**Kick-off: high-speed motor spindle for back-working stations**

Customers who make small parts on sliding-head lathes must also drill and mill fine features in the back of each part. Their driven tools turn too slowly for cutters this small. We will build an electric motor spindle that bolts into the back-working tool block.

**Use**
- Drills and end mills with h6 shanks of 0.5 to 4 mm, changed by hand in the lathe. Start with 3 mm.
- At least 70,000 rpm and 120 W peak at the tool.
- Cutting forces: 15 N sideways, 15 mm ahead of the chuck, and 25 N thrust.
- Shank runout at the chuck: 0.01 mm at most.
- Coolant and fine chips, all shift long.

**What it fits**
- Tool block: a blind 20 H6 bore, 42 mm deep. Two M4 holes, tapped 12 mm deep, lie diagonally opposite: 13.4 mm across the row of tools and 7.3 mm along it from the bore's axis.
- Neighbours in the row leave 26 mm of width. The chuck may stand 65 mm out of the block.
- Cord and air leave on one side, across the row. Rigid parts there stay within 45 mm of the axis.
- It rides on a fast slide: 350 g at most, with its cord.
- The controller has a 24 V DC link and gives three phases. Its extension ends in an M12 power socket, S-coded, 3 + PE, 12 A (IEC 61076-2-111). Our cord must reach at least 0.4 m.
- Filtered air at 2.5 bar comes in a 4 mm hose; 40 normal litres a minute may be used.

**Business**
- 1,500 a year. This is a premium product: accuracy and life come before cost.
- Bearings wear. Our service bench must be able to change them without remaking any of the motor.
- We are a precision turning and grinding shop. Tooling money covers one small press tool and no moulds. A few fitters assemble by hand.

The designer's answer:

## What the cutter and the lathe ask for

I design for 80,000 rpm and 140 W, which leaves a margin on both targets. That is 1,333 turns a second and 140 / 8,378 rad/s = 16.7 N mm. Torque is small; speed, heat and coolant are the hard parts.

For the forces I take 20 N sideways and 30 N thrust. The side force acts 45 mm ahead of the middle of the front bearings, and the rear bearing sits 57.5 mm behind that point. As two simple supports, the rear carries 20 × 45 / 57.5 = 16 N and the front 36 N.

## Fitting a motor into a 20 mm bore

The block's bore is the only place where length is free, so most of the motor goes there. Its diameters follow from that bore.

| Choice | Taken | Alternative | Why it loses |
|---|---|---|---|
| Motor's place | Mostly in the barrel | All ahead of the block, with more diameter | Only 8.7 mm of the allowed 65 is left there, and the rear bearing's seat and cap alone take 11.2 |
| Poles | Two, 1,333 Hz | Four | 2,667 Hz, so more iron loss and faster switching |
| Stator | Slotless, ready-made coil | Toothed | Coils must be wound by hand through a bore of about 8 mm |
| Rear bearing | 3 × 8, passes through the winding | 8 × 16, as at the front | Must be pressed on and off with the shaft in the housing |
| Shaft seal | Air gap | Rubbing lip | 41 m/s on the 9.8 mm collar would burn it |
| Cord joints | In the gland | Beside the rotor | Must be soldered nearly 20 mm down the nose |

From outside to inside: barrel 20, stator bore 16.6, core bore 13.7, winding 13.5 over 8.2, rotor 7.4 mm. The barrel's wall is 1.7 mm round the stator and the air gap is 0.4 mm a side.

Fourteen turns a phase of six 0.335 mm strands carry 7.1 A at 7.7 V. In the gap that is 3 × 7.7 × 7.1 = 164 W. Bearings, iron, eddies and windage take an estimated 22 W, which leaves 142 W at the shaft. The strands run at 7.1 / 0.53 = 13 A/mm², so the motor depends on its cooling air.

## A rotor that its own bearings can pass

Service decides the shaft. The 8 mm front bearings and the M8 × 0.5 lock ring slide over the finished 7.4 mm rotor. The 8 mm rear bearing passes the 8.2 mm winding bore. The shaft therefore leaves at the nose with all three bearings on it, and magnet and winding stay whole.

The price is a slim shaft: 4.24 mm under the magnet. At that step the side load bends it with 16 N × 44 mm, or 94 MPa before any notch effect. The step is drawn sharp: it needs a radius, and fatigue must then be worked out with the notch.

A titanium sleeve, 0.17 mm thick, contains the brittle magnet at a rim speed of 31 m/s. A cracked magnet would load its wall to 5.8 N/mm / 0.17 mm = 34 MPa; grade 5 yields at about 830. Brass rings at the magnet's ends give balancing stock.

## Holding preload on thin rings

Two hybrid angular-contact bearings stand back to back, 4 mm apart, and take thrust both ways. They are ground for 25 N. Their 0.003 mm fit on the journal swells the inner rings and would raise that to an estimated 60 to 70 N. The inner spacer is therefore lapped 0.008 mm longer than the outer. The rear bearing slides in its seat under a 15 N wave spring, so the shaft can grow as it warms.

## One air stream that cools and seals

Air enters the flange through a 1.1 mm metering hole, which passes about 30 normal litres a minute at 2.5 bar. A gallery spreads it round the core. It runs back along six core grooves and forward through the rotor gap. A guard 0.06 mm off the lock ring turns most of it into four housing grooves (13 mm²) past the front bearings.

It leaves between the collar and the front cap, 0.15 mm a side. That ring has 4.7 mm², so the air leaves at 0.0005 m³/s / 4.7 mm² = about 107 m/s. Whether that keeps coolant out is to be tested.

## Changing 3 mm tools by hand

A collet closes in a taper of 12 degrees a side. An 11 mm spanner turns the nut against an 8 mm spanner on the shaft. The nut's lip lies in a groove of the collet and pulls it off the taper when slackened. The shaft's 4.1 mm bore takes the end of a long shank.

## Cord and air on one side of a narrow flange

The flange is 40 mm round, cut to 23 mm over two flats. One bolt takes one corner of the connection side, so the M5 air port takes the other and the M10 × 0.5 gland sits between. The solder splices stand inside the gland, whose body is screwed down over them. A slit ring takes any pull on the cord, and an O-ring outside it keeps coolant off.

## Pieces and how they are made

At 1,500 a year nearly everything is cut from bar.

| Piece | Material | Process | What it asks of the shape |
|---|---|---|---|
| Housing | Stainless 420 | Turn, mill, tap, harden, grind | Wheel run-outs, flat port seats |
| Shaft | Stainless 420 | Turn, mill, harden, grind | Journals, pilot and taper on one axis |
| Collet | 42CrMo4 | Turn, harden, grind, wire-slit | Straight through slits |
| Collet nut; lock ring | Stainless 420; 42CrMo4 | Turn, thread, mill flats | Symmetric flats for balance |
| Front cap; rear cap | C45; aluminium 6061-T6 | Turn, drill; mill the front cap's notches | Spanner holes |
| Spacers, rear seat | Stainless 420 | Turn, grind | Parallel faces |
| Bearing guard | Stainless 303 | Turn, grind | Close bore |
| Core | Electrical steel NO20 | Stamp, bond | One section: the one press tool |
| Winding; liner | Copper; polyimide film | Wind, press, bond | Only the front head flared |
| Magnet sleeve | Titanium grade 5 | Saw tube, hone, grind | Room for adhesive |
| Balance rings, gland, cord clamp | Brass C360 | Turn; slit the clamp | Stock bar sizes |
| Lead sleeve | NBR | Cut tube | Plain |

Bought: bearings, magnet, spring, shims, O-rings, air fitting and hose, splices, screen sleeve, earth parts, test pin, and the cord with its plug moulded on.

## Order of assembly

1. Bond the magnet, rings and sleeve to the shaft; balance; fit the bearings, spacers and lock ring.
2. Bond the stator into the housing, with its leads drawn out through the gland port. Fit the lead sleeve and the guard.
3. Screw down the earth tag, solder the splices, close the gland and test the wiring.
4. Guide the rotor in from the nose and fit the front cap.
5. Add the rear seat, shims, spring and rear cap, then the air fitting and the chuck.

## Check against the brief

| Target | Verdict |
|---|---|
| 70,000 rpm | To be tested at 80,000. Bearings are rated 110,000 and 200,000; first bending speed is estimated at 110,000 with a 4 mm carbide tool 20 mm out |
| 120 W | To be tested; 142 W estimated |
| 15 N side, 25 N thrust | To be tested: bearing life is not proven. Work it out first with the warm preload, and the shaft's fatigue at its step |
| Shanks 0.5 to 4 mm | Partly met: only the 3 mm collet is designed. The others, above all the thin-walled 4 mm one, are still to be designed and tested |
| Changed by hand | Met: two spanners |
| Runout 0.01 mm | To be tested |
| Block: bore, 42 mm depth, bolts | Met: 20 h5, 37.5 mm deep; M4 × 25 enter 9 mm |
| 26 mm width | Met: 23 mm |
| 65 mm out of the block | Met: 56.3 mm |
| 45 mm to the side | Met: 37.8 mm to the gland's end |
| 350 g | Met: 270 g specified with cord and plug; weigh the first, which may come nearer 300 g |
| 24 V, 12 A socket | Plug met: M12, S-coded. Current met: 7.1 A. Voltage to be tested: 22 V peak estimated |
| 0.4 m cord | Met: about 0.5 m |
| 40 l/min of air | About 30 worked out; to be tested. The fitting takes the 4 mm hose |
| Coolant and chips | To be tested |
| Bearing change | Sizes met, with little room: over the rotor the bearings have 0.3 mm a side and the lock ring's thread about 0.03; the rear bearing has 0.1 through the winding. The guide is still to be designed |
| Tooling | One stamping die, no moulds; but the coil's winding and pressing fixtures are not costed, and must be before this is met |
| Premium cost, 1,500 a year | Not costed; machine and fitters' hours must be worked out |

Weak spots still open:
- The 0.1 mm at the winding is little while the magnet pulls sideways, so the rotor needs a guide, which isn't in the model yet.
- Preload may reach about 45 N warm; the first pair must confirm it. If life then falls short, the inner spacer must be longer.
- The voltage margin is small, so a long extension needs thick cores. Its length must be asked for and the drop worked out.
- The flange wall beside each bolt head is only 0.5 mm. Flats 24 mm apart would make it 1 mm.
- Losing the air overheats the motor, so the controller must trip on air pressure. The buyer must say whether it can.
- The chuck must never be tightened empty; the nut needs a warning mark.

design.py (build123d, millimetres) builds the pieces and their assembly, and ends with product, the parts list, where each made piece names the folder of its shop programs. Its other words: bodies: what moves as one, the first standing still; joins: how the copies of a body hold; joints: a tree, each at 0 in the pose drawn; after: joints that move first; holds_by: the pair that keeps a setting, or hand, or load; flexible: thin and springy; followers: pushed along until they touch; order: each copy with the way it comes from, and how far; show: about six seconds of the product at work; stands: false if it is held, hung or bolted down; mounted: what a wall, door or bench holds; comes_out: pulls right out; pushed: stays until it is moved on; part_of: the larger machine; yearly: how many are made in a year; spec: the ratings, loads, sizes and flows of such a product; harnesses: wires and cables with their ends, holds and runs, cut to length. Part 1 of 2:

FILE: design.py
"""High-speed motor spindle, flange type: 20 mm barrel, 80,000 rpm, 140 W, cooled and sealed by air."""
import math

from build123d import *

# Names that end in _Z are stations along the spindle, from the flange's seat; the tool end is negative.

PITCH = 0.5  # all turned threads are ISO fine
RELIEF_W, RELIEF_UNDER, RELIEF_OVER = 1.1, 0.8, 0.2  # thread reliefs: width, and on the diameter outside and inside
EDGE = 0.3  # usual chamfer
ENTRY = 0.5  # lead-in of a close fit: its length, and on the diameter
BOND, SLIP = 0.06, 0.02  # play of a bonded seat and of a slip fit

# Housing
BARREL_D, BARREL_Z = 20, 35.8  # 20 h5, for the tool block's bore
NOSE_D, NOSE_Z, NOSE_CHAMFER = 22.5, -37, 1.4
FLANGE_D, FLANGE_Z, FLANGE_FLATS, FLANGE_CONE = 40, -17, 23, 30
CONE_SLOPE = math.tan(math.radians(FLANGE_CONE))
CONE_Z = FLANGE_Z - (FLANGE_D - NOSE_D) / 2 * CONE_SLOPE
UNDERCUT_W, BARREL_UNDERCUT_W, UNDERCUT = 0.8, 1.5, 0.4  # wheel run-outs at ground shoulders
BOLTS = [(side * 13.4, side * 7.3) for side in (1, -1)]  # for ISO 4762 M4 x 25, diagonally opposite
BOLT_D, BOLT_HEAD_D, BOLT_HEAD_Z = 4.3, 7.4, -16
FRONT_THREAD, REAR_THREAD, REAR_THREAD_Z = 19, 18, 30.6  # M19 x 0.5 and M18 x 0.5
WAIST_D, THROAT_D, STATOR_BORE, SEAL_BORE, SEAL_L, SEAL_ENTRY = 14.4, 15.6, 16.6, 18.1, 2.3, 0.7
LEAD_ROOM_D, LEAD_ROOM = 18, (-18.3, -10)  # takes the winding's front head and the slack of its leads
GALLERY_D, GALLERY_W = 19.2, 2.5  # spreads the air round the stator
BYPASS_N, BYPASS_D, BYPASS_R, BYPASS_Z = 4, 4, 7.15, -17.5  # 13 mm2 of air grooves past the front bearings

# Ports
GLAND_SEAT, GLAND_UP, GLAND_Z, GLAND_SPOT = 18.5, -1, -11.7, 12
GLAND_THREAD, GLAND_TAP, PORT_DEPTH = 10, 5.5, 7.5  # M10 x 0.5
LEAD_AT, LEAD_BORE = (2.2, 1), 4  # in the port's floor
EARTH_AT, EARTH_THREAD, EARTH_PITCH, FLOOR_DRILL = (-0.6, -2.3), 2, 0.4, 4  # M2, beside it
AIR_SEAT, AIR_UP, AIR_Z, AIR_SPOT = 16.5, -7.4, -4.2, 8.8
AIR_THREAD, AIR_PITCH, AIR_TAP, AIR_DRILL = 5, 0.8, 4.2, 7  # M5 port
AIR_BORE, AIR_DEPTH = 1.1, 11.6  # meters 30 normal litres a minute at 2.5 bar

# Bearings: bore, outside, width, ball, number of balls.
# The front pair is a matched set. The journal's fit swells its inner rings; a longer inner spacer brings the preload back to 25 N.
# The rear one passes through the winding, so the shaft goes in and out at the nose with all three on it.
FRONT_BEARING = JOURNAL_D, FRONT_OD, FRONT_W, _, _ = 8, 16, 4, 2.4, 11
REAR_BEARING = TAIL_D, REAR_OD, REAR_W, _, _ = 3, 8, 4, 1.6, 6
RING_CORNER, SHIELD_T, SHIELD_GAP = 0.15, 0.2, 0.1
FRONT_Z, REAR_Z = -32.5, 29
TIGHT = 0.003  # journals and rings are graded to 0.001 and matched; more would overload the thin rings
SPACER_L, INNER_SPACER_D, OUTER_SPACER_BORE = 4, 10.4, 10.8  # the one keeps the other in line on the way in
SPACER_STEP = 0.008  # the inner spacer is lapped so much longer than the outer
INNER_SPACER_BORE = JOURNAL_D + SLIP / 2  # centred on the journal, as it goes on after balancing
PAIR_Z = FRONT_Z + 2 * FRONT_W + SPACER_L
LOCK_THREAD, LOCK_D, LOCK_L, LOCK_PILOT, LOCK_FLATS, LOCK_FLAT_L = 8, 11, 5, 1.8, 10, 2  # M8 x 0.5, centred on the journal
GUARD_D, GUARD_BORE, GUARD_L, GUARD_FLANGE = 12.7, LOCK_D + 0.12, 5.3, 0.8
SHOULDER_Z = PAIR_Z + GUARD_FLANGE
SPRING_OD, SPRING_ID, SPRING_T, SPRING_H = 12.6, 10, 0.2, 0.8  # 1.18 high when free, 15 N as fitted
SHIM_OD, SHIM_ID, SHIM_T = 12.9, 7, 0.3  # DIN 988 7 x 13; the rear one is picked from 0.1 to 0.5 to set the spring's height
SPRING_Z = REAR_Z + REAR_W + SHIM_T
SEAT_Z, SEAT_D, SEAT_PILOT, SEAT_NECK, SKIRT_BORE, SKIRT_L, SPRING_BORE, SPRING_AT = 26.3, 17.3, 3.5, 14.6, 15.2, 2.2, 13, 6.2
SEAT_L = SPRING_Z + SPRING_H + SHIM_T - SEAT_Z

# Motor: slotless, two poles. Warm, 14 turns a phase in 0.3 T give 19.5 N mm at 7.1 A: 140 W at the shaft after iron and bearing losses.
# Cold, at top speed and full load, it needs 22 V peak between leads of the drive's 24 V.
CORE_Z, CORE_L, CORE_BORE = -9, 30, 13.7
DUCT_N, DUCT_W, DUCT_DEPTH = 6, 2.8, 0.35  # air grooves along the core, which carries 1.5 T under them
WINDING_BORE, WINDING_D, HEAD_D, FRONT_HEAD_L, REAR_HEAD_L = 8.2, 13.5, 15, 5.4, 6.7  # the end turns fill 52% of each head
BELTS, BELT_GAP, TURNS, STRANDS, WIRE_D, AMPS, PHASE_VOLTS, HERTZ = 6, 0.1, 14, 6, 0.335, 7.1, 7.7, 1333
ARBOR_D, MAGNET_D, MAGNET_L, BALANCE_L = 4.3, 7, 32, 3
SLEEVE_D, SLEEVE_LAP = 7.4, 1  # lock ring and front bearings pass over the finished rotor
MAGNET_Z = CORE_Z - (MAGNET_L - CORE_L) / 2
ROTOR_Z, SLEEVE_L = MAGNET_Z - BALANCE_L, MAGNET_L + 2 * SLEEVE_LAP  # the rings' outer rims stay bare for balancing
CUFF = 0.5  # the liner stands past the core's front edge
LEAD_FLAT, LEAD_FLAT_L = 6.2, 2.3  # pressed into the front head: the leads lie forward on it to pass the housing's throat
LEAD_ROOT_Z, LEAD_PITCH, LEAD_LEAN = -13.2, 1.4, 30  # they rise from it abreast, leaning toward the nose

# Chuck
NUT_Z, NUT_D, NUT_L, NUT_TIP_D, NUT_CONE_L, NUT_BLEND = -56.3, 12, 11.7, 7.8, 3.3, 1.5
NUT_FLATS, NUT_FLAT_AT, NUT_FLAT_W, NUT_BAND_D = 11, 6, 3.4, 11.7
NUT_MOUTH, NUT_LAND, NUT_ROOM_D, NUT_ROOM_L, NUT_PILOT_L = 5.4, 0.6, 7.4, 3, 3.3
LIP_D, LIP_AT = 6.6, 2.2  # the nut's lip lies in the collet's groove and draws it out of the taper
COLLET_D, COLLET_L, COLLET_END_D, COLLET_HEAD, COLLET_GROOVE_D, COLLET_GROOVE_W = 7, 15, 5, 3, 6.2, 1.5
TAPER = 12  # degrees a side
GRIP_L, COLLET_RELIEF, SLIT_W, SLIT_L = 8, 4, 0.5, 13
COLLET_OPEN = 0.02  # the free bore over the shank
SLOPE = 2 * math.tan(math.radians(TAPER))
COLLET_Z = NUT_Z + NUT_LAND - (NUT_MOUTH - COLLET_END_D) / 2
PIN_D, PIN_L, PIN_Z = 3, 30, -71.5

# Shaft
SHAFT_Z, SHAFT_END_Z = -52.3, REAR_Z + REAR_W
NOSE_THREAD = 9  # M9 x 0.5
PILOT_D, PILOT_Z, PILOT_PLAY = 9.2, -47.2, 0.008  # ground; centres the nut
COLLAR_D, COLLAR_Z, SHAFT_FLATS, SHAFT_FLAT_Z, SHAFT_FLAT_W = 9.8, -43, 8, -41.2, 3
SLINGER_D, SLINGER_Z, SLINGER_W = 12.6, -36.5, 1.5
SOCKET_D, SOCKET_Z, TOOL_BORE, TOOL_Z = 5, -39, 4.1, -25  # guide for the collet's tail, room for a 4 mm shank
NECK_D, JOURNAL_Z, LOCK_Z = LOCK_THREAD - RELIEF_UNDER, PAIR_Z + LOCK_PILOT - EDGE, PAIR_Z + LOCK_L
SHAFT_FITS = PILOT_D - PILOT_PLAY, JOURNAL_D + TIGHT, ARBOR_D - BOND, TAIL_D + TIGHT
MOUTH_D = COLLET_D - (SHAFT_Z - COLLET_Z - COLLET_HEAD) * SLOPE
TAPER_Z = SHAFT_Z + (MOUTH_D - SOCKET_D) / SLOPE

# Caps
FRONT_CAP_Z, FRONT_CAP_D, FRONT_CAP_HEAD = -39.5, 19.5, 2.25  # the head stands clear of the nose, so the spigot clamps the bearings
FRONT_CAP_L = FRONT_Z - FRONT_CAP_Z
FRONT_CAP_BORE = COLLAR_D + 0.3  # the air leaves through this gap
LABYRINTH_D, LABYRINTH_AT, SPIGOT_D, SPIGOT_L, NOTCH_W, NOTCH_DEPTH = 14, 2.5, 15.8, 1.1, 4, 1
KEY_HOLE_D, KEY_HOLE_DEPTH = 1.2, 1.8  # for the maker's two-pin ring spanner, 3 N m
REAR_CAP_Z, REAR_CAP_D, REAR_CAP_HEAD = 36, 19.4, 1.5  # the head stands clear of the barrel, so the recess's floor clamps the seat
CAP_RING, CAP_RING_W, RING_SECTION = 16.5, 1.5, 1  # O-ring 16.5 x 1
REAR_CAP_L, RECESS_D, PEG_D, PEG_R, PEG_DEPTH = 5.9, 14.9, 2.2, 5.5, 1.6
RECESS_FLOOR = SEAT_Z + SEAT_L - REAR_CAP_Z

# Cord gland. Nut, clamp and body wait on the cord while its cores are joined above the port; then the body is screwed in over the splices.
CORD_D, HOSE_D = 7, 4
GLAND_FLATS, GLAND_D, GLAND_END_D, GLAND_L, GLAND_NUT_L, GLAND_CROWN, GLAND_GAP = 11, 11.8, 10.4, 14.4, 4.7, 1, 0.2
GLAND_STUB, GLAND_FOOT_D, CORD_BORE, CLAMP_THREAD, CLAMP_TAP, GLAND_NUT_REACH = 4.5, 10.9, 7.2, 9, 10.3, 3.2  # M9 x 0.5
CORD_FLARE = 0.8  # the nut's mouth is flared, so the cord bends over no edge
CLAMP_D, CLAMP_TIP_D, CLAMP_L, CLAMP_CONE, CLAMP_MOUTH, CLAMP_SLIT = 8.2, 7.3, 3.2, 20, 7.9, 1
CLAMP_BORE, CLAMP_TOOTH = CORD_D - 0.4, 0.8  # two teeth bite into the jacket
CLAMP_SLOPE = 2 * math.tan(math.radians(CLAMP_CONE))
CLAMP_AT = GLAND_L + GLAND_GAP - GLAND_NUT_REACH + (CLAMP_MOUTH - CLAMP_TIP_D) / CLAMP_SLOPE - CLAMP_L
CORD_RING, CORD_GROOVE_D, CORD_GROOVE_W, CORD_GROOVE_AT = 1.5, 9.3, 2, 1  # O-ring 7 x 1.5 in the nut, squeezed 23% on the jacket

# Joints of the cord
JACKET_AT = 8.5  # the jacket ends just under the clamp
SCREEN_D, SCREEN_SLEEVE_D, SCREEN_SLEEVE_L = 4.6, 5.6, 2  # shrunk over the screen's cut end, so that no strand strays
LEAD_SLEEVE_WALL, LEAD_SLEEVE_L, LEAD_SLEEVE_AT = 0.5, 3, -10  # stands past both edges of its hole
SPLICE_D, SPLICE_BORE, SPLICE_L, SPLICE_R, SPLICE_AT, SPLICE_TURNS = 2.4, 1.7, 6, 2, -1, (75, -20, -115)  # their laps stand above the gland's seat
TAG_D, TAG_HOLE, TAG_T, TAG_W, TAG_BEND, TAG_TAIL, TAG_EYE, TAG_TURN = 4.2, 2.2, 0.3, 2.4, 3, 6, 1.3, 110
TAG_EYES = EARTH_EYE, DRAIN_EYE = 2.8, TAG_TAIL - TAG_W / 2  # one eye a wire
WASHER_D, WASHER_T, SCREW_L, SCREW_HEAD_D, SCREW_HEAD_L, SCREW_KEY = 4.5, 0.3, 3, 3.8, 2, 1.5  # DIN 6798 A and ISO 4762, M2

# Cord plug: M12 power, IEC 61076-2-111, three phases and a leading earth pin. It screws into the socket of the extension cord.
PLUG_AT, PLUG_TURN, PLUG_D, PLUG_L, BOOT_D, BOOT_L, BOOT_GRIP = (100, -130), 180, 15, 35, 9, 14, 3
COUPLING_D, COUPLING_L, COUPLING_FLATS, PLUG_THREAD, PLUG_STUB = 18, 11, 16, 12, 9  # M12 x 1
INSERT_D, CONTACT_D, CONTACT_R, CONTACT_L, EARTH_AHEAD = 9.5, 1.5, 2.9, 6, 1.5

# Air fitting
RELEASE_D, RELEASE_L = 6.6, 2.7
FITTING_D, FITTING_L, FITTING_STUB, FITTING_KEY, HOSE_STOP = 7.7, 13, 3, 2.5, 1.4
RELEASE_STROKE, RELEASE_STEM_D, RELEASE_STEM_L = 0.8, 5.1, 3

SHAFT_TURN, NUT_TURN, FRONT_CAP_TURN, GLAND_TURN = 50, 75, 150, 10  # where flats and spanner holes stand


def turned(*outline, mode=Mode.ADD):
    """Revolves an outline of (diameter, z), closed along the axis."""
    with BuildSketch(Plane.XZ) as half:
        Polygon((0, outline[0][1]), *[(d / 2, z) for d, z in outline], (0, outline[-1][1]), align=None)
    revolve(half.sketch, Axis.Z, mode=mode)


def bore(d, start, end):
    turned((d, start), (d, end), mode=Mode.SUBTRACT)


def groove(d, start, width):
    """Cuts the outside down to diameter d."""
    with BuildSketch(Plane.XY.offset(start)) as ring:
        Circle(FLANGE_D)
        Circle(d / 2, mode=Mode.SUBTRACT)
    extrude(ring.sketch, width, mode=Mode.SUBTRACT)


def flats(across, count, middle, width, turn=0):
    with Locations((0, 0, middle)), PolarLocations(across / 2, count, turn):
        Box(across, across, width, align=(Align.MIN, Align.CENTER, Align.CENTER), mode=Mode.SUBTRACT)


def tube(outside, inside, length):
    with BuildPart() as ring:
        with BuildSketch():
            Circle(outside / 2)
            Circle(inside / 2, mode=Mode.SUBTRACT)
        extrude(amount=length)
    return ring.part


GLAND_PORT = Pos(GLAND_SEAT, GLAND_UP, GLAND_Z) * Rot(0, 90, 0)
AIR_PORT = Pos(AIR_SEAT, AIR_UP, AIR_Z) * Rot(0, 90, 0)
UP, DOWN = (Align.CENTER, Align.CENTER, Align.MIN), (Align.CENTER, Align.CENTER, Align.MAX)
SEAT_BORE = [(SEAT_D, SEAT_Z), (SEAT_D, REAR_THREAD_Z - RELIEF_W - ENTRY), (SEAT_D + ENTRY, REAR_THREAD_Z - RELIEF_W)]


def make_housing():
    with BuildPart() as housing:
        turned((NOSE_D - 2 * NOSE_CHAMFER, NOSE_Z), (NOSE_D, NOSE_Z + NOSE_CHAMFER), (NOSE_D, CONE_Z), (FLANGE_D, FLANGE_Z),
               (FLANGE_D, 0), (BARREL_D, 0), (BARREL_D, BARREL_Z - EDGE), (BARREL_D - 2 * EDGE, BARREL_Z))
        Box(2 * FLANGE_D, FLANGE_FLATS, 4 * FLANGE_D, mode=Mode.INTERSECT)
        groove(NOSE_D - UNDERCUT, CONE_Z - UNDERCUT_W, UNDERCUT_W)
        groove(BARREL_D - UNDERCUT, 0, BARREL_UNDERCUT_W)
        bore(WAIST_D, NOSE_Z, BARREL_Z)
        # front: cap thread, bearing seat, air grooves and lead room
        bore(FRONT_THREAD, NOSE_Z, FRONT_Z)
        bore(FRONT_THREAD + RELIEF_OVER, FRONT_Z - RELIEF_W, FRONT_Z)
        turned((FRONT_OD + ENTRY, FRONT_Z), (FRONT_OD, FRONT_Z + ENTRY), (FRONT_OD, SHOULDER_Z), mode=Mode.SUBTRACT)
        with Locations((0, 0, FRONT_Z)), PolarLocations(BYPASS_R, BYPASS_N):
            Cylinder(BYPASS_D / 2, BYPASS_Z - FRONT_Z, align=UP, mode=Mode.SUBTRACT)
        bore(LEAD_ROOM_D, *LEAD_ROOM)
        # rear: stator, air gallery, rear seat, cap thread and seal
        bore(THROAT_D, LEAD_ROOM[1], CORE_Z)
        bore(STATOR_BORE, CORE_Z, SEAT_Z)
        bore(GALLERY_D, AIR_Z - GALLERY_W / 2, AIR_Z + GALLERY_W / 2)
        turned(*SEAT_BORE, mode=Mode.SUBTRACT)
        bore(REAR_THREAD + RELIEF_OVER, REAR_THREAD_Z - RELIEF_W, REAR_THREAD_Z)
        bore(REAR_THREAD, REAR_THREAD_Z, BARREL_Z)
        turned((SEAL_BORE, BARREL_Z - SEAL_L), (SEAL_BORE, BARREL_Z - SEAL_ENTRY), (SEAL_BORE + ENTRY, BARREL_Z), mode=Mode.SUBTRACT)
        with Locations((0, 0, BOLT_HEAD_Z)), Locations(*BOLTS):
            Cylinder(BOLT_D / 2, -BOLT_HEAD_Z, align=UP, mode=Mode.SUBTRACT)
            Cylinder(BOLT_HEAD_D / 2, BOLT_HEAD_Z - CONE_Z, align=DOWN, mode=Mode.SUBTRACT)
        with Locations(GLAND_PORT):
            Cylinder(GLAND_SPOT / 2, GLAND_SPOT, align=UP, mode=Mode.SUBTRACT)
            for d, depth in (GLAND_THREAD, GLAND_TAP), (GLAND_THREAD - PITCH, PORT_DEPTH):
                Cylinder(d / 2, depth, align=DOWN, mode=Mode.SUBTRACT)
            for d, place in (LEAD_BORE, LEAD_AT), (EARTH_THREAD, EARTH_AT):
                with Locations((*place, -PORT_DEPTH)):
                    Cylinder(d / 2, FLOOR_DRILL, align=DOWN, mode=Mode.SUBTRACT)
        with Locations(AIR_PORT):
            Cylinder(AIR_SPOT / 2, AIR_SPOT, align=UP, mode=Mode.SUBTRACT)
            for d, depth in (AIR_THREAD, AIR_TAP), (AIR_THREAD - AIR_PITCH, AIR_DRILL), (AIR_BORE, AIR_DEPTH):
                Cylinder(d / 2, depth, align=DOWN, mode=Mode.SUBTRACT)
    return housing.part


def make_shaft():
    pilot, journal, arbor, tail = SHAFT_FITS
    with BuildPart() as shaft:
        # nose: thread, pilot, collar and slinger
        turned((NOSE_THREAD - 2 * EDGE, SHAFT_Z), (NOSE_THREAD, SHAFT_Z + EDGE), (NOSE_THREAD, PILOT_Z), (pilot, PILOT_Z),
               (pilot, COLLAR_Z), (COLLAR_D, COLLAR_Z), (COLLAR_D, FRONT_Z))
        turned((SLINGER_D, SLINGER_Z), (SLINGER_D, SLINGER_Z + SLINGER_W))
        # front journal, lock thread, rotor seat and rear journal
        turned((journal, FRONT_Z), (journal, JOURNAL_Z - ENTRY), (journal - ENTRY, JOURNAL_Z))
        turned((LOCK_THREAD, JOURNAL_Z), (LOCK_THREAD, LOCK_Z), (NECK_D, LOCK_Z + RELIEF_UNDER / 2), (NECK_D, ROTOR_Z),
               (arbor, ROTOR_Z), (arbor, REAR_Z), (tail, REAR_Z), (tail, SHAFT_END_Z - ENTRY), (tail - ENTRY, SHAFT_END_Z))
        groove(NOSE_THREAD - RELIEF_UNDER, PILOT_Z - RELIEF_W, RELIEF_W)
        groove(NECK_D, JOURNAL_Z, RELIEF_W)
        groove(JOURNAL_D - UNDERCUT, FRONT_Z, UNDERCUT_W)
        groove(TAIL_D - UNDERCUT, REAR_Z, UNDERCUT_W)
        flats(SHAFT_FLATS, 2, SHAFT_FLAT_Z, SHAFT_FLAT_W)
        turned((MOUTH_D, SHAFT_Z), (SOCKET_D, TAPER_Z), (SOCKET_D, SOCKET_Z), mode=Mode.SUBTRACT)
        bore(TOOL_BORE, SOCKET_Z, TOOL_Z)
    return shaft.part


COLLET_OUTLINE = [(COLLET_END_D, 0), (COLLET_D, (COLLET_D - COLLET_END_D) / 2), (COLLET_D, COLLET_HEAD),
                  (SOCKET_D - SLIP, COLLET_HEAD + (COLLET_D - SOCKET_D + SLIP) / SLOPE), (SOCKET_D - SLIP, COLLET_L)]


def make_collet():
    with BuildPart() as collet:
        turned(*COLLET_OUTLINE)
        groove(COLLET_GROOVE_D, COLLET_HEAD - COLLET_GROOVE_W, COLLET_GROOVE_W)
        turned((PIN_D + 2 * EDGE, 0), (PIN_D, EDGE), (PIN_D, GRIP_L), mode=Mode.SUBTRACT)
        bore(COLLET_RELIEF, GRIP_L, COLLET_L)
        with PolarLocations(0, 2, angular_range=180):
            Box(2 * COLLET_D, SLIT_W, SLIT_L, align=UP, mode=Mode.SUBTRACT)
    return collet.part


NUT_SEAT = [(NUT_MOUTH, NUT_LAND), (NUT_ROOM_D, NUT_LAND + (NUT_ROOM_D - NUT_MOUTH) / 2)]
NUT_PILOT = [(PILOT_D, NUT_L - NUT_PILOT_L), (PILOT_D, NUT_L - EDGE), (PILOT_D + EDGE, NUT_L)]
NUT_LIP = [(LIP_D, LIP_AT), (LIP_D, NUT_ROOM_L - ENTRY), (LIP_D + ENTRY, NUT_ROOM_L)]


def make_collet_nut():
    with BuildPart() as nut:
        turned((NUT_TIP_D, 0), (NUT_D, NUT_CONE_L), (NUT_D, NUT_L - EDGE), (NUT_D - 2 * EDGE, NUT_L))
        fillet(nut.edges().filter_by(GeomType.CIRCLE).sort_by(Axis.Z)[1], NUT_BLEND)
        groove(NUT_BAND_D, NUT_FLAT_AT - NUT_FLAT_W / 2, NUT_FLAT_W)
        turned((NUT_MOUTH, 0), *NUT_SEAT, (NUT_ROOM_D, LIP_AT), *NUT_LIP, mode=Mode.SUBTRACT)
        bore(NOSE_THREAD, NUT_ROOM_L, NUT_L)
        bore(NOSE_THREAD + RELIEF_OVER, NUT_ROOM_L, NUT_ROOM_L + RELIEF_W)
        turned(*NUT_PILOT, mode=Mode.SUBTRACT)
        flats(NUT_FLATS, 4, NUT_FLAT_AT, NUT_FLAT_W)
    return nut.part


def make_front_cap():
    thread_end = FRONT_CAP_L - SPIGOT_L
    with BuildPart() as cap:
        turned((FRONT_CAP_D - EDGE, 0), (FRONT_CAP_D, EDGE / 2), (FRONT_CAP_D, FRONT_CAP_HEAD), (FRONT_THREAD, FRONT_CAP_HEAD),
               (FRONT_THREAD, thread_end - EDGE), (FRONT_THREAD - 2 * EDGE, thread_end), (SPIGOT_D, thread_end), (SPIGOT_D, FRONT_CAP_L))
        groove(FRONT_THREAD - RELIEF_UNDER, FRONT_CAP_HEAD, RELIEF_W)
        bore(FRONT_CAP_BORE, 0, LABYRINTH_AT)
        bore(LABYRINTH_D, LABYRINTH_AT, FRONT_CAP_L)
        with Locations((0, 0, FRONT_CAP_L)), PolarLocations(0, 2, angular_range=180):  # air notches
            Box(FRONT_CAP_D, NOTCH_W, NOTCH_DEPTH, align=DOWN, mode=Mode.SUBTRACT)
        with Locations((0, 0, FRONT_CAP_HEAD / 2)), PolarLocations(FRONT_CAP_D / 2, 2):
            Cylinder(KEY_HOLE_D / 2, 2 * KEY_HOLE_DEPTH, rotation=(0, 90, 0), mode=Mode.SUBTRACT)
    return cap.part


def make_rear_cap():
    with BuildPart() as cap:
        turned((REAR_THREAD - 2 * EDGE, -REAR_CAP_L), (REAR_THREAD, EDGE - REAR_CAP_L), (REAR_THREAD, 0), (REAR_CAP_D, 0),
               (REAR_CAP_D, REAR_CAP_HEAD - EDGE), (REAR_CAP_D - 2 * EDGE, REAR_CAP_HEAD))
        groove(CAP_RING, -SEAL_L, CAP_RING_W)
        bore(RECESS_D, -REAR_CAP_L, RECESS_FLOOR)
        with Locations((0, 0, REAR_CAP_HEAD)), PolarLocations(PEG_R, 2):  # for a face spanner with 2 mm pins
            Hole(PEG_D / 2, PEG_DEPTH)
    return cap.part


REAR_POCKET = [(REAR_OD + ENTRY, SKIRT_L), (REAR_OD + SLIP / 2, SKIRT_L + ENTRY), (REAR_OD + SLIP / 2, SPRING_AT)]  # G6: the outer ring slides


def make_rear_seat():
    with BuildPart() as seat:
        turned((SEAT_D - SLIP, 0), (SEAT_D - SLIP, SEAT_PILOT), (SEAT_NECK, SEAT_PILOT), (SEAT_NECK, SEAT_L))
        bore(SKIRT_BORE, 0, SKIRT_L)
        turned(*REAR_POCKET, mode=Mode.SUBTRACT)
        bore(SPRING_BORE, SPRING_AT, SEAT_L)
    return seat.part


def make_lock_ring():
    with BuildPart() as ring:
        turned((LOCK_D - 2 * EDGE, 0), (LOCK_D, EDGE), (LOCK_D, LOCK_L - EDGE), (LOCK_D - 2 * EDGE, LOCK_L))
        bore(JOURNAL_D + SLIP / 2, 0, LOCK_PILOT)
        bore(LOCK_THREAD, LOCK_PILOT, LOCK_L)
        flats(LOCK_FLATS, 2, LOCK_L - LOCK_FLAT_L / 2, LOCK_FLAT_L)
    return ring.part


def make_bearing_guard():
    """Runs close round the lock ring: it turns the air aside into the housing's grooves, and keeps the leads off the shaft."""
    with BuildPart() as guard:
        turned((FRONT_OD - SLIP, 0), (FRONT_OD - SLIP, GUARD_FLANGE - RING_CORNER), (FRONT_OD - 2 * RING_CORNER, GUARD_FLANGE),
               (GUARD_D, GUARD_FLANGE), (GUARD_D, GUARD_L - EDGE), (GUARD_D - 2 * EDGE, GUARD_L))
        bore(GUARD_BORE, 0, GUARD_L)
    return guard.part


def make_inner_spacer():
    return tube(INNER_SPACER_D, INNER_SPACER_BORE, SPACER_L + SPACER_STEP)


def make_outer_spacer():
    return tube(FRONT_OD - SLIP, OUTER_SPACER_BORE, SPACER_L)


def make_balance_ring():
    return tube(MAGNET_D, ARBOR_D, BALANCE_L)


def make_magnet():
    return tube(MAGNET_D, ARBOR_D, MAGNET_L)


def make_magnet_sleeve():
    return tube(SLEEVE_D, MAGNET_D + BOND, SLEEVE_L)


def make_stator_core():
    with BuildPart() as core:
        with BuildSketch():
            Circle((STATOR_BORE - BOND) / 2)
            Circle(CORE_BORE / 2, mode=Mode.SUBTRACT)
            with PolarLocations(STATOR_BORE / 2, DUCT_N):
                RectangleRounded(2 * DUCT_DEPTH, DUCT_W, EDGE, mode=Mode.SUBTRACT)
        extrude(amount=CORE_L)
    return core.part


def make_liner():
    return tube(CORE_BORE, WINDING_D, CUFF + CORE_L + REAR_HEAD_L)


def make_winding():
    """Only the front head is flared, so the finished coil slides into the core."""
    flare = CUFF + (HEAD_D - WINDING_D) / 2
    with BuildPart() as winding:
        turned((HEAD_D, -FRONT_HEAD_L), (HEAD_D, -flare), (WINDING_D, -CUFF), (WINDING_D, CORE_L + REAR_HEAD_L))
        bore(WINDING_BORE, -FRONT_HEAD_L, CORE_L + REAR_HEAD_L)
        with PolarLocations(WINDING_D / 2, BELTS):  # the mandrel's fins leave a gap between the phase belts
            Box(WINDING_D / 2, BELT_GAP, CORE_L, align=UP, mode=Mode.SUBTRACT)
        with Locations((LEAD_FLAT, 0, -FRONT_HEAD_L)):
            Box(HEAD_D, HEAD_D, LEAD_FLAT_L, align=(Align.MIN, Align.CENTER, Align.MIN), mode=Mode.SUBTRACT)
    return winding.part


BODY_MOUTH = [(CORD_BORE + ENTRY, -GLAND_STUB), (CORD_BORE, ENTRY - GLAND_STUB)]  # leads the body over the splices
CORD_MOUTH = [(CORD_BORE + CORD_FLARE, GLAND_NUT_L), (CORD_BORE, GLAND_NUT_L - CORD_FLARE)]


def make_gland_body():
    with BuildPart() as body:
        turned((GLAND_THREAD - 2 * EDGE, -GLAND_STUB), (GLAND_THREAD, EDGE - GLAND_STUB), (GLAND_THREAD, 0), (GLAND_FOOT_D, 0),
               (GLAND_D, EDGE), (GLAND_D, GLAND_L - EDGE), (GLAND_END_D, GLAND_L))
        flats(GLAND_FLATS, 6, GLAND_L / 2, GLAND_L, 30)
        groove(GLAND_THREAD - RELIEF_UNDER, -RELIEF_W, RELIEF_W)
        turned(*BODY_MOUTH, (CORD_BORE, CLAMP_AT), mode=Mode.SUBTRACT)
        for d, start in (CLAMP_THREAD - PITCH, CLAMP_AT), (CLAMP_THREAD, CLAMP_TAP):
            bore(d, start, GLAND_L)
    return body.part


CLAMP_SEAT = [(CLAMP_MOUTH, -GLAND_NUT_REACH), (CORD_BORE, (CLAMP_MOUTH - CORD_BORE) / CLAMP_SLOPE - GLAND_NUT_REACH)]
CLAMP_OUTLINE = [(CLAMP_D, 0), (CLAMP_D, CLAMP_L - (CLAMP_D - CLAMP_TIP_D) / CLAMP_SLOPE), (CLAMP_TIP_D, CLAMP_L)]


def make_gland_nut():
    with BuildPart() as nut:
        turned((CLAMP_THREAD - 2 * EDGE, -GLAND_NUT_REACH), (CLAMP_THREAD, EDGE - GLAND_NUT_REACH), (CLAMP_THREAD, 0),
               (GLAND_END_D, 0), (GLAND_D, EDGE), (GLAND_D, GLAND_NUT_L - GLAND_CROWN), (GLAND_END_D, GLAND_NUT_L))
        flats(GLAND_FLATS, 6, GLAND_NUT_L / 2, GLAND_NUT_L, 30)
        groove(CLAMP_THREAD - 2 * EDGE, -RELIEF_W, RELIEF_W)
        turned(*CLAMP_SEAT, *CORD_MOUTH[::-1], mode=Mode.SUBTRACT)
        bore(CORD_GROOVE_D, CORD_GROOVE_AT, CORD_GROOVE_AT + CORD_GROOVE_W)
    return nut.part


def make_cord_clamp():
    """A slit ring that the gland nut's cone holds shut on the jacket; a pull on the cord draws it tighter."""
    with BuildPart() as clamp:
        turned(*CLAMP_OUTLINE)
        bore(CLAMP_BORE, 0, CLAMP_L)
        bore(CORD_D, CLAMP_TOOTH, CLAMP_L - CLAMP_TOOTH)
        Box(CLAMP_D, CLAMP_SLIT, CLAMP_L, align=(Align.MIN, Align.CENTER, Align.MIN), mode=Mode.SUBTRACT)
    return clamp.part


def make_cord_o_ring():
    with BuildPart() as ring:
        Torus((CORD_D + CORD_RING) / 2, CORD_RING / 2)
    return ring.part


def make_cord_plug():
    with BuildPart() as plug:  # the insert's coding key is left off
        turned((BOOT_D, 0), (PLUG_D, BOOT_L), (PLUG_D, PLUG_L), (INSERT_D, PLUG_L), (INSERT_D, PLUG_L + COUPLING_L))
        bore(CORD_D, 0, BOOT_GRIP)
        with Locations((0, 0, PLUG_L + COUPLING_L)):
            with PolarLocations(CONTACT_R, 4):
                Cylinder(CONTACT_D / 2, CONTACT_L, align=UP)
            with Locations((CONTACT_R, 0, CONTACT_L)):
                Cylinder(CONTACT_D / 2, EARTH_AHEAD, align=UP)
    return plug.part


def make_plug_coupling():
    with BuildPart() as coupling:
        turned((COUPLING_D, 0), (COUPLING_D, COUPLING_L), (PLUG_THREAD, COUPLING_L), (PLUG_THREAD, COUPLING_L + PLUG_STUB))
        chamfer(coupling.edges().filter_by(GeomType.CIRCLE).group_by(SortBy.RADIUS)[-1], ENTRY)
        flats(COUPLING_FLATS, 6, COUPLING_L / 2, COUPLING_L / 2)
        bore(INSERT_D, 0, COUPLING_L + PLUG_STUB)
    return coupling.part


def make_lead_sleeve():
    return tube(LEAD_BORE, LEAD_BORE - 2 * LEAD_SLEEVE_WALL, LEAD_SLEEVE_L)


def make_screen_sleeve():
    return tube(SCREEN_SLEEVE_D, SCREEN_D, SCREEN_SLEEVE_L)


def make_splice():
    return tube(SPLICE_D, SPLICE_BORE, SPLICE_L)


def make_earth_tag():
    with BuildPart() as tag:
        with BuildSketch():
            Circle(TAG_D / 2)
            Rectangle(TAG_BEND, TAG_W, align=(Align.MIN, Align.CENTER))
            Circle(TAG_HOLE / 2, mode=Mode.SUBTRACT)
        extrude(amount=TAG_T)
        with BuildSketch(Plane.YZ.offset(TAG_BEND)):
            Rectangle(TAG_W, TAG_TAIL - TAG_W / 2, align=(Align.CENTER, Align.MIN))
            with Locations((0, TAG_TAIL - TAG_W / 2)):
                Circle(TAG_W / 2)
            with Locations(*[(0, z) for z in TAG_EYES]):
                Circle(TAG_EYE / 2, mode=Mode.SUBTRACT)
        extrude(amount=-TAG_T)
    return tag.part


def make_earth_washer():
    return tube(WASHER_D, TAG_HOLE, WASHER_T)  # its teeth are left off


def make_earth_screw():
    with BuildPart() as screw:
        turned((EARTH_THREAD, -SCREW_L), (EARTH_THREAD, 0), (SCREW_HEAD_D, 0), (SCREW_HEAD_D, SCREW_HEAD_L))
        with BuildSketch(Plane.XY.offset(SCREW_HEAD_L)):
            RegularPolygon(SCREW_KEY / 2, 6, major_radius=False)
        extrude(amount=-SCREW_HEAD_L / 2, mode=Mode.SUBTRACT)
    return screw.part


def make_outer_ring(inside, outside, width, ball, count):
    """Angular contact, with two non-contact seals: the thick face lies on z = 0."""
    mean = (inside + outside) / 2
    with BuildPart() as ring:
        add(tube(outside, mean + 0.4 * ball, width))
        bore(mean + 0.9 * ball, width / 2, width)
        with Locations((0, 0, width / 2)):
            Torus(mean / 2, 0.51 * ball, mode=Mode.SUBTRACT)
        chamfer(ring.edges().filter_by(GeomType.CIRCLE).group_by(SortBy.RADIUS)[-1], RING_CORNER)
        with Locations((0, 0, SHIELD_GAP), (0, 0, width - SHIELD_GAP - SHIELD_T)):
            add(tube(mean + ball, mean - 0.6 * ball + 2 * SHIELD_GAP, SHIELD_T))
    return ring.part


def make_inner_ring(inside, outside, width, ball, count):
    """With its balls and cage."""
    mean = (inside + outside) / 2
    with BuildPart() as ring:
        add(tube(mean - 0.6 * ball, inside, width))
        chamfer(ring.edges().filter_by(GeomType.CIRCLE).group_by(SortBy.RADIUS)[0], RING_CORNER)
        with Locations((0, 0, 0.1 * width)):
            add(tube(mean + 0.24 * ball, mean - 0.24 * ball, 0.8 * width))
        with Locations((0, 0, width / 2)), PolarLocations(mean / 2, count):
            Sphere(ball / 2)
    return ring.part


def make_wave_spring():
    wave, turns = (SPRING_H - SPRING_T) / 2, [math.radians(a) for a in range(0, 360, 10)]
    rims = [Edge.make_spline([(d / 2 * math.cos(a), d / 2 * math.sin(a), wave + wave * math.cos(3 * a)) for a in turns], periodic=True)
            for d in (SPRING_ID, SPRING_OD)]
    with BuildPart() as spring:
        extrude(Face.make_surface_from_curves(*rims), amount=SPRING_T, dir=(0, 0, 1))
    return spring.part


def make_preload_shim():
    return tube(SHIM_OD, SHIM_ID, SHIM_T)


def make_cap_o_ring():
    with BuildPart() as ring:
        Torus((CAP_RING + RING_SECTION) / 2, RING_SECTION / 2)
    return ring.part


def make_test_pin():
    with BuildPart() as pin:
        Cylinder(PIN_D / 2, PIN_L, align=UP)
        chamfer(pin.edges().filter_by(GeomType.CIRCLE), EDGE / 2)
    return pin.part


def make_air_fitting():
    with BuildPart() as body:
        turned((AIR_THREAD, -FITTING_STUB), (AIR_THREAD, 0), (FITTING_D, 0), (FITTING_D, FITTING_L))
        with BuildSketch():  # the passage is also the key's socket
            RegularPolygon(FITTING_KEY / 2, 6, major_radius=False)
        extrude(amount=FITTING_STUB, both=True, mode=Mode.SUBTRACT)
        bore(HOSE_D, HOSE_STOP, FITTING_L)
        bore(RELEASE_STEM_D + 0.1, FITTING_L - RELEASE_STEM_L - 1, FITTING_L)
    return body.part


def make_release_collar():
    with BuildPart() as collar:
        turned((RELEASE_STEM_D, -RELEASE_STEM_L), (RELEASE_STEM_D, RELEASE_STROKE), (RELEASE_D, RELEASE_STROKE), (RELEASE_D, RELEASE_L))
        fillet(collar.edges().sort_by(Axis.Z)[-1], EDGE)
        bore(HOSE_D + 0.1, -RELEASE_STEM_L, RELEASE_L)
    return collar.part


SPINDLE = Pos(0, 0, FLANGE_FLATS / 2) * Plane.YZ.location
GLAND, AIR = SPINDLE * GLAND_PORT, SPINDLE * AIR_PORT
EARTH = GLAND * Pos(*EARTH_AT, -PORT_DEPTH) * Rot(0, 0, TAG_TURN)
LEADS = GLAND * Pos(*LEAD_AT, LEAD_SLEEVE_AT)
SPLICES = [GLAND * Rot(0, 0, turn) * Pos(SPLICE_R, 0, SPLICE_AT) for turn in SPLICE_TURNS]
ROOTS = SPINDLE * Pos(LEAD_FLAT, 0, LEAD_ROOT_Z) * Rot(0, 90 + LEAD_LEAN, 0)
PLUG = Pos(*PLUG_AT, COUPLING_D / 2) * Rot(0, 0, PLUG_TURN) * Rot(0, 90, 0)


def station(z, turn=0):
    return SPINDLE * Pos(0, 0, z) * Rot(0, 0, turn)

if __name__ == "__main__":
    back_to_back = [station(FRONT_Z + FRONT_W) * Rot(180, 0, 0), station(PAIR_Z - FRONT_W)]
    rear = station(REAR_Z + REAR_W) * Rot(180, 0, 0)
    assembly = Compound(children=[
        station(0) * make_housing(),  # Housing-1
        station(FRONT_CAP_Z, FRONT_CAP_TURN) * make_front_cap(),  # Front cap-1
        station(REAR_CAP_Z) * make_rear_cap(),  # Rear cap-1
        station(REAR_CAP_Z - SEAL_L + CAP_RING_W / 2) * make_cap_o_ring(),  # Cap O-ring-1
        station(SEAT_Z) * make_rear_seat(),  # Rear seat-1
        station(SPRING_Z) * make_wave_spring(),  # Wave spring-1
        *[station(z) * make_preload_shim() for z in (SPRING_Z - SHIM_T, SPRING_Z + SPRING_H)],  # Preload shim
        station(CORE_Z) * make_stator_core(),  # Stator core-1
        station(CORE_Z - CUFF) * make_liner(),  # Liner-1
        station(CORE_Z) * make_winding(),  # Winding-1
        station(0, SHAFT_TURN) * make_shaft(),  # Shaft-1
        *[place * make_outer_ring(*FRONT_BEARING) for place in back_to_back],  # Front bearing outer ring
        *[place * Pos(0, 0, step) * make_inner_ring(*FRONT_BEARING) for place, step in zip(back_to_back, (0, SPACER_STEP))],  # Front bearing inner ring
        rear * make_outer_ring(*REAR_BEARING),  # Rear bearing outer ring-1
        rear * make_inner_ring(*REAR_BEARING),  # Rear bearing inner ring-1
        station(FRONT_Z + FRONT_W) * make_inner_spacer(),  # Inner spacer-1
        station(FRONT_Z + FRONT_W) * make_outer_spacer(),  # Outer spacer-1
        station(PAIR_Z + SPACER_STEP) * make_lock_ring(),  # Lock ring-1
        station(PAIR_Z) * make_bearing_guard(),  # Bearing guard-1
        *[station(z) * make_balance_ring() for z in (ROTOR_Z, MAGNET_Z + MAGNET_L)],  # Balance ring
        station(MAGNET_Z) * make_magnet(),  # Magnet-1
        station(MAGNET_Z - SLEEVE_LAP) * make_magnet_sleeve(),  # Magnet sleeve-1
        station(COLLET_Z) * make_collet(),  # Collet-1
        station(NUT_Z, NUT_TURN) * make_collet_nut(),  # Collet nut-1
        station(PIN_Z) * make_test_pin(),  # Test pin-1
        GLAND * Rot(0, 0, GLAND_TURN) * make_gland_body(),  # Gland body-1
        LEADS * make_lead_sleeve(),  # Lead sleeve-1
        *[place * make_splice() for place in SPLICES],  # Splice
        GLAND * Pos(0, 0, JACKET_AT - SCREEN_SLEEVE_L) * make_screen_sleeve(),  # Screen sleeve-1
        EARTH * make_earth_washer(),  # Earth washer-1
        EARTH * Pos(0, 0, WASHER_T) * make_earth_tag(),  # Earth tag-1
        EARTH * Pos(0, 0, WASHER_T + TAG_T) * make_earth_screw(),  # Earth screw-1
        GLAND * Pos(0, 0, CLAMP_AT) * make_cord_clamp(),  # Cord clamp-1
        GLAND * Pos(0, 0, GLAND_L + GLAND_GAP) * Rot(0, 0, GLAND_TURN) * make_gland_nut(),  # Gland nut-1
        GLAND * Pos(0, 0, GLAND_L + GLAND_GAP + CORD_GROOVE_AT + CORD_GROOVE_W / 2) * make_cord_o_ring(),  # Cord O-ring-1
        PLUG * make_cord_plug(),  # Cord plug-1
        PLUG * Pos(0, 0, PLUG_L) * make_plug_coupling(),  # Plug coupling-1
        AIR * make_air_fitting(),  # Air fitting-1
        AIR * Pos(0, 0, FITTING_L) * make_release_collar(),  # Release collar-1
    ])


def point(place, x=0, y=0, z=0):
    return [round(v, 2) for v in (place * Pos(x, y, z)).position]


def thread(male, d, start, end, pitch=PITCH, place=Pos()):
    return {"male": male, "d": d, "pitch": pitch, "from": point(place, z=start), "to": point(place, z=end)}


def made(folder, material, finish, *threads):
    return {"folder": folder, "material": material, "finish": finish, "threads": list(threads)}


def put(way, travel, *copies):
    return {"put": list(copies), "from": way, "travel": travel}


def heading(place, z=1):
    return point(Rot(*place.orientation), z=z)


def soldered(copy, at, out, **more):
    return {"on": copy, "by": "solder", "at": at, "out": out, **more}


def splice_ends(out):
    return {net: soldered(f"Splice-{pin}", point(place, z=SPLICE_L / 2), out, after=f"Splice-{pin}") for (net, pin, _), place in zip(PHASES, SPLICES)}


FRONT, REAR, FAR, NEAR = [-1, 0, 0], [1, 0, 0], [0, 1, 0], [0, -1, 0]
NUT_OFF = 16 * 360
CENTRE = point(SPINDLE)
BEARING = {"material": "bearing steel 100Cr6", "finish": "ground steel"}
FRONT_UNIT = {**BEARING, "bought": "hybrid ceramic angular contact bearing 718/8, 8 x 16 x 4, 15 deg, P4, one of a matched DB pair with 25 N preload, "
                                   "non-contact seals, greased, 110000 rpm"}
REAR_UNIT = {**BEARING, "bought": "hybrid ceramic angular contact bearing 793, 3 x 8 x 4, 15 deg, P4, non-contact seals, greased, 200000 rpm"}
FITTING = "miniature push-in pneumatic fitting M5 with sealing washer, 4 mm tube, straight, hexagon socket, 10 bar"
PLUG_UNIT = "M12 power plug, male, S-coded, 3 + PE, 630 V 12 A, screened, IP67, moulded on the cord"

# Wiring. Wires and plug are sized for the peak current without end; no wire crosses a joint.
PHASES = ("U", "1", "red"), ("V", "2", "white"), ("W", "3", "black")  # net, pin of the plug, colour
CORD_WAY = [-5, 66, 16], [28, 103, 31], [95, 114, 51], [163, 75, 63], [198, -7, 57], [167, -99, 31]

# The winding's own strands in PTFE sleeves; its star point lies in the head. They are threaded long, then trimmed and tinned
STATOR_LEADS = {
    "name": "Stator leads", "after": "Lead sleeve-1",
    "ends": {"winding": {"on": "Winding-1", "by": "lead", "at": point(ROOTS), "out": heading(ROOTS), "row": [0, 0, -1], "pitch": LEAD_PITCH},
             **splice_ends(NEAR)},
    "holds": {"sleeve": {"by": "Lead sleeve-1", "at": point(LEADS, z=LEAD_SLEEVE_L / 2), "along": FAR}},
    "runs": [["winding", 3.9, "sleeve"], ["sleeve", 9.9, "U"], ["sleeve", 9.8, "V"], ["sleeve", 10.8, "W"]],
    "wires": [[net, f"winding.{pin}", f"{net}.1", f"AWG20 PTFE {colour}", AMPS] for net, pin, colour in PHASES],
}

# 0.5 m from gland to plug, in a polyurethane jacket that bears coolant. The plug's moulding shuts the cord's inside against the cooling air.
# The screen lies on the plug's earthed shell, and by its drain wire on the tag. The clamp takes any pull, and the earth core is left slack
MOTOR_CORD = {
    "name": "Motor cord", "after": "Earth screw-1",
    "ends": {"plug": {"on": "Cord plug-1", "drawn": "Cord plug-1", "by": "M12 power 4", "amps": 12, "at": point(PLUG, z=BOOT_GRIP), "out": heading(PLUG, -1)},
             "jacket": {"drawn": "Screen sleeve-1", "by": "strip", "at": point(GLAND, z=JACKET_AT), "along": NEAR, "after": "Screen sleeve-1"},
             "earth": soldered("Earth tag-1", point(EARTH, TAG_BEND + TAG_EYE / 2, 0, WASHER_T + EARTH_EYE), FAR),
             "drain": soldered("Earth tag-1", point(EARTH, TAG_BEND - 2 * TAG_T, 0, WASHER_T + DRAIN_EYE), FAR),
             **splice_ends(FAR)},
    "holds": {"clamp": {"by": "Cord clamp-1", "at": point(GLAND, z=CLAMP_AT + CLAMP_L - CLAMP_TOOTH / 2), "along": FAR, "after": "@gland nut"}},
    "runs": [["jacket", 3, "clamp", 508, *CORD_WAY, "plug"],
             *[["jacket", 5.9, net] for net, _, _ in PHASES], ["jacket", 12.6, "earth"], ["jacket", 10.3, "drain"]],
    "cables": [{"kind": "4x0.75 screened cable, PTFE cores, black PUR jacket", "d": CORD_D, "from": "plug", "to": "jacket",
                "cores": [*[[net, pin, pin, colour, AMPS] for net, pin, colour in PHASES], ["PE", "PE", "PE", "green-yellow"]]}],
    "wires": [*[[net, f"jacket.{pin}", f"{net}.1", f"0.75 mm2 PTFE {colour}", AMPS] for net, pin, colour in PHASES],
              ["PE", "jacket.PE", "earth.1", "0.75 mm2 PTFE green-yellow"], ["PE", "jacket.screen", "drain.1", "AWG24 PTFE green-yellow"]],
}

# Pushed home in the fitting. It runs on to the controller and is cut to length at the lathe; the rest of it is left off
AIR_HOSE = {
    "name": "Air hose", "after": "Air fitting-1",
    "ends": {"fitting": {"on": "Air fitting-1", "by": "fitting", "at": point(AIR, z=HOSE_STOP), "out": FAR},
             "controller": {"by": "open", "at": [40, 117, HOSE_D / 2], "out": [-0.7, -0.7, 0]}},
    "holds": {"grip": {"by": "Air fitting-1", "at": point(AIR, z=FITTING_L), "along": FAR}},
    "runs": [["fitting", FITTING_L - HOSE_STOP, "grip", 101, [4, 69, 3], [14, 89, 2], "controller"]],
    "cables": [{"kind": "black PU hose 4x2.5", "d": HOSE_D, "from": "fitting", "to": "controller"}],
}

product = {
    "name": "High-speed motor spindle",
    "yearly": 1500,
    "part_of": "sliding-head lathe",
    "pieces": {
        "Housing": made("housing", "stainless steel 420", "stainless steel",
                        thread(False, FRONT_THREAD, NOSE_Z, FRONT_Z - RELIEF_W), thread(False, REAR_THREAD, BARREL_Z - SEAL_L, REAR_THREAD_Z),
                        thread(False, GLAND_THREAD, 0, -GLAND_TAP, place=GLAND_PORT), thread(False, AIR_THREAD, 0, -AIR_TAP, AIR_PITCH, AIR_PORT),
                        thread(False, EARTH_THREAD, 0, -FLOOR_DRILL, EARTH_PITCH, GLAND_PORT * Pos(*EARTH_AT, -PORT_DEPTH))),
        "Front cap": made("front_cap", "steel C45", "blackened steel", thread(True, FRONT_THREAD, FRONT_CAP_HEAD + RELIEF_W, FRONT_CAP_L - SPIGOT_L)),
        "Rear cap": made("rear_cap", "aluminium 6061-T6", "#1648a0 anodised", thread(True, REAR_THREAD, -SEAL_L, -REAR_CAP_L)),
        "Rear seat": made("rear_seat", "stainless steel 420", "ground steel"),
        "Stator core": made("stator_core", "electrical steel NO20", "dark steel"),
        "Liner": made("liner", "insulation winding", "#c8861e plastic"),  # polyimide film
        "Winding": made("winding", "copper winding", "copper"),
        "Shaft": made("shaft", "stainless steel 420", "stainless steel", thread(True, NOSE_THREAD, SHAFT_Z, PILOT_Z - RELIEF_W),
                      thread(True, LOCK_THREAD, JOURNAL_Z + RELIEF_W, LOCK_Z)),
        "Inner spacer": made("inner_spacer", "stainless steel 420", "ground steel"),
        "Outer spacer": made("outer_spacer", "stainless steel 420", "ground steel"),
        "Lock ring": made("lock_ring", "alloy steel 42CrMo4", "blackened steel", thread(False, LOCK_THREAD, LOCK_PILOT, LOCK_L)),
        "Bearing guard": made("bearing_guard", "stainless steel 303", "stainless steel"),
        "Balance ring": made("balance_ring", "brass C360", "brass"),
        "Magnet sleeve": made("magnet_sleeve", "titanium grade 5", "titanium"),
        # The collet's fingers are springs, 0.5 thick at the root: they give 0.2 as its head clips through the nut's lip
        "Collet": {**made("collet", "alloy steel 42CrMo4", "ground steel"), "flexible": True},
        "Collet nut": made("collet_nut", "stainless steel 420", "stainless steel", thread(False, NOSE_THREAD, NUT_L - NUT_PILOT_L, NUT_ROOM_L + RELIEF_W)),
        "Gland body": made("gland_body", "brass C360", "nickel", thread(True, GLAND_THREAD, -RELIEF_W, -GLAND_STUB),
                           thread(False, CLAMP_THREAD, GLAND_L, CLAMP_TAP)),
        "Gland nut": made("gland_nut", "brass C360", "nickel", thread(True, CLAMP_THREAD, -RELIEF_W, -GLAND_NUT_REACH)),
        "Cord clamp": made("cord_clamp", "brass C360", "brass"),
        "Lead sleeve": made("lead_sleeve", "rubber NBR", "black rubber"),
        "Front bearing outer ring": {**FRONT_UNIT, "grams": 1.6},
        "Front bearing inner ring": {**FRONT_UNIT, "grams": 1.4},
        "Rear bearing outer ring": {**REAR_UNIT, "grams": 0.45},
        "Rear bearing inner ring": {**REAR_UNIT, "grams": 0.3},
        "Wave spring": {"bought": "wave spring washer for bearing 624, 12.6 x 10 x 0.2, 15 N", "material": "spring steel", "finish": "bright steel", "grams": 0.07, "flexible": True},
        "Preload shim": {"bought": "shim ring 7 x 13 x 0.3, steel, DIN 988", "material": "steel", "finish": "bright steel", "grams": 0.2},
        # The magnet is no stock size: its supplier grinds it to order
        "Magnet": {"bought": "ring magnet 7 x 4.3 x 32, ground, magnetised across, neodymium N48UH, 180 C", "material": "neodymium magnet", "finish": "nickel", "grams": 5.8},
        "Cap O-ring": {"bought": "ORING 16.5x1", "material": "rubber FKM"},
        "Cord O-ring": {"bought": "ORING 7x1.5", "material": "rubber FKM"},
        "Cord plug": {"bought": PLUG_UNIT, "material": "TPU", "finish": "black plastic", "grams": 8},
        "Plug coupling": {"bought": PLUG_UNIT, "material": "zinc", "finish": "nickel", "grams": 10},
        "Screen sleeve": {"bought": "adhesive-lined heat-shrink sleeve 6/2, 125 C, cut 2 long", "material": "polyolefin", "finish": "black plastic", "grams": 0.02},
        "Splice": {"bought": "parallel solder splice for two wires to 0.75 mm2, in heat-shrink sleeve, 150 C, 2.4 x 6", "material": "copper", "finish": "black plastic", "grams": 0.1},
        "Earth tag": {"bought": "solder tag M2 with two eyes, tail bent up 90 deg", "material": "brass, tinned", "finish": "tinned", "grams": 0.06},
        "Earth washer": {"bought": "serrated lock washer M2, DIN 6798 A, 2.2 x 4.5 x 0.3", "material": "stainless steel 304", "finish": "stainless steel", "grams": 0.03},
        "Earth screw": {"bought": "ISO4762 M2x3", "material": "stainless steel 304"},
        "Test pin": {"bought": "hardened and ground test pin 3 x 30", "material": "bearing steel 100Cr6", "finish": "polished steel", "grams": 1.7},
        # The fitting's washer, lip seal and gripping ring, which also returns the collar, are not drawn
        "Air fitting": {"bought": FITTING, "material": "brass", "finish": "nickel", "grams": 2.4, "threads": [thread(True, AIR_THREAD, 0, -FITTING_STUB, AIR_PITCH)]},
        "Release collar": {"bought": FITTING, "material": "pom", "finish": "#1428c8 plastic", "grams": 0.1},
    },
    "bodies": {
        "housing": ["Housing-1"],
        "rotor": ["Shaft-1", "Front bearing inner ring-1", "Front bearing inner ring-2", "Rear bearing inner ring-1", "Inner spacer-1",
                  "Lock ring-1", "Balance ring-1", "Balance ring-2", "Magnet-1", "Magnet sleeve-1"],
        "collet": ["Collet-1"],
        "nut": ["Collet nut-1"],
        "tool": ["Test pin-1"],
        "collar": ["Release collar-1"],
    },
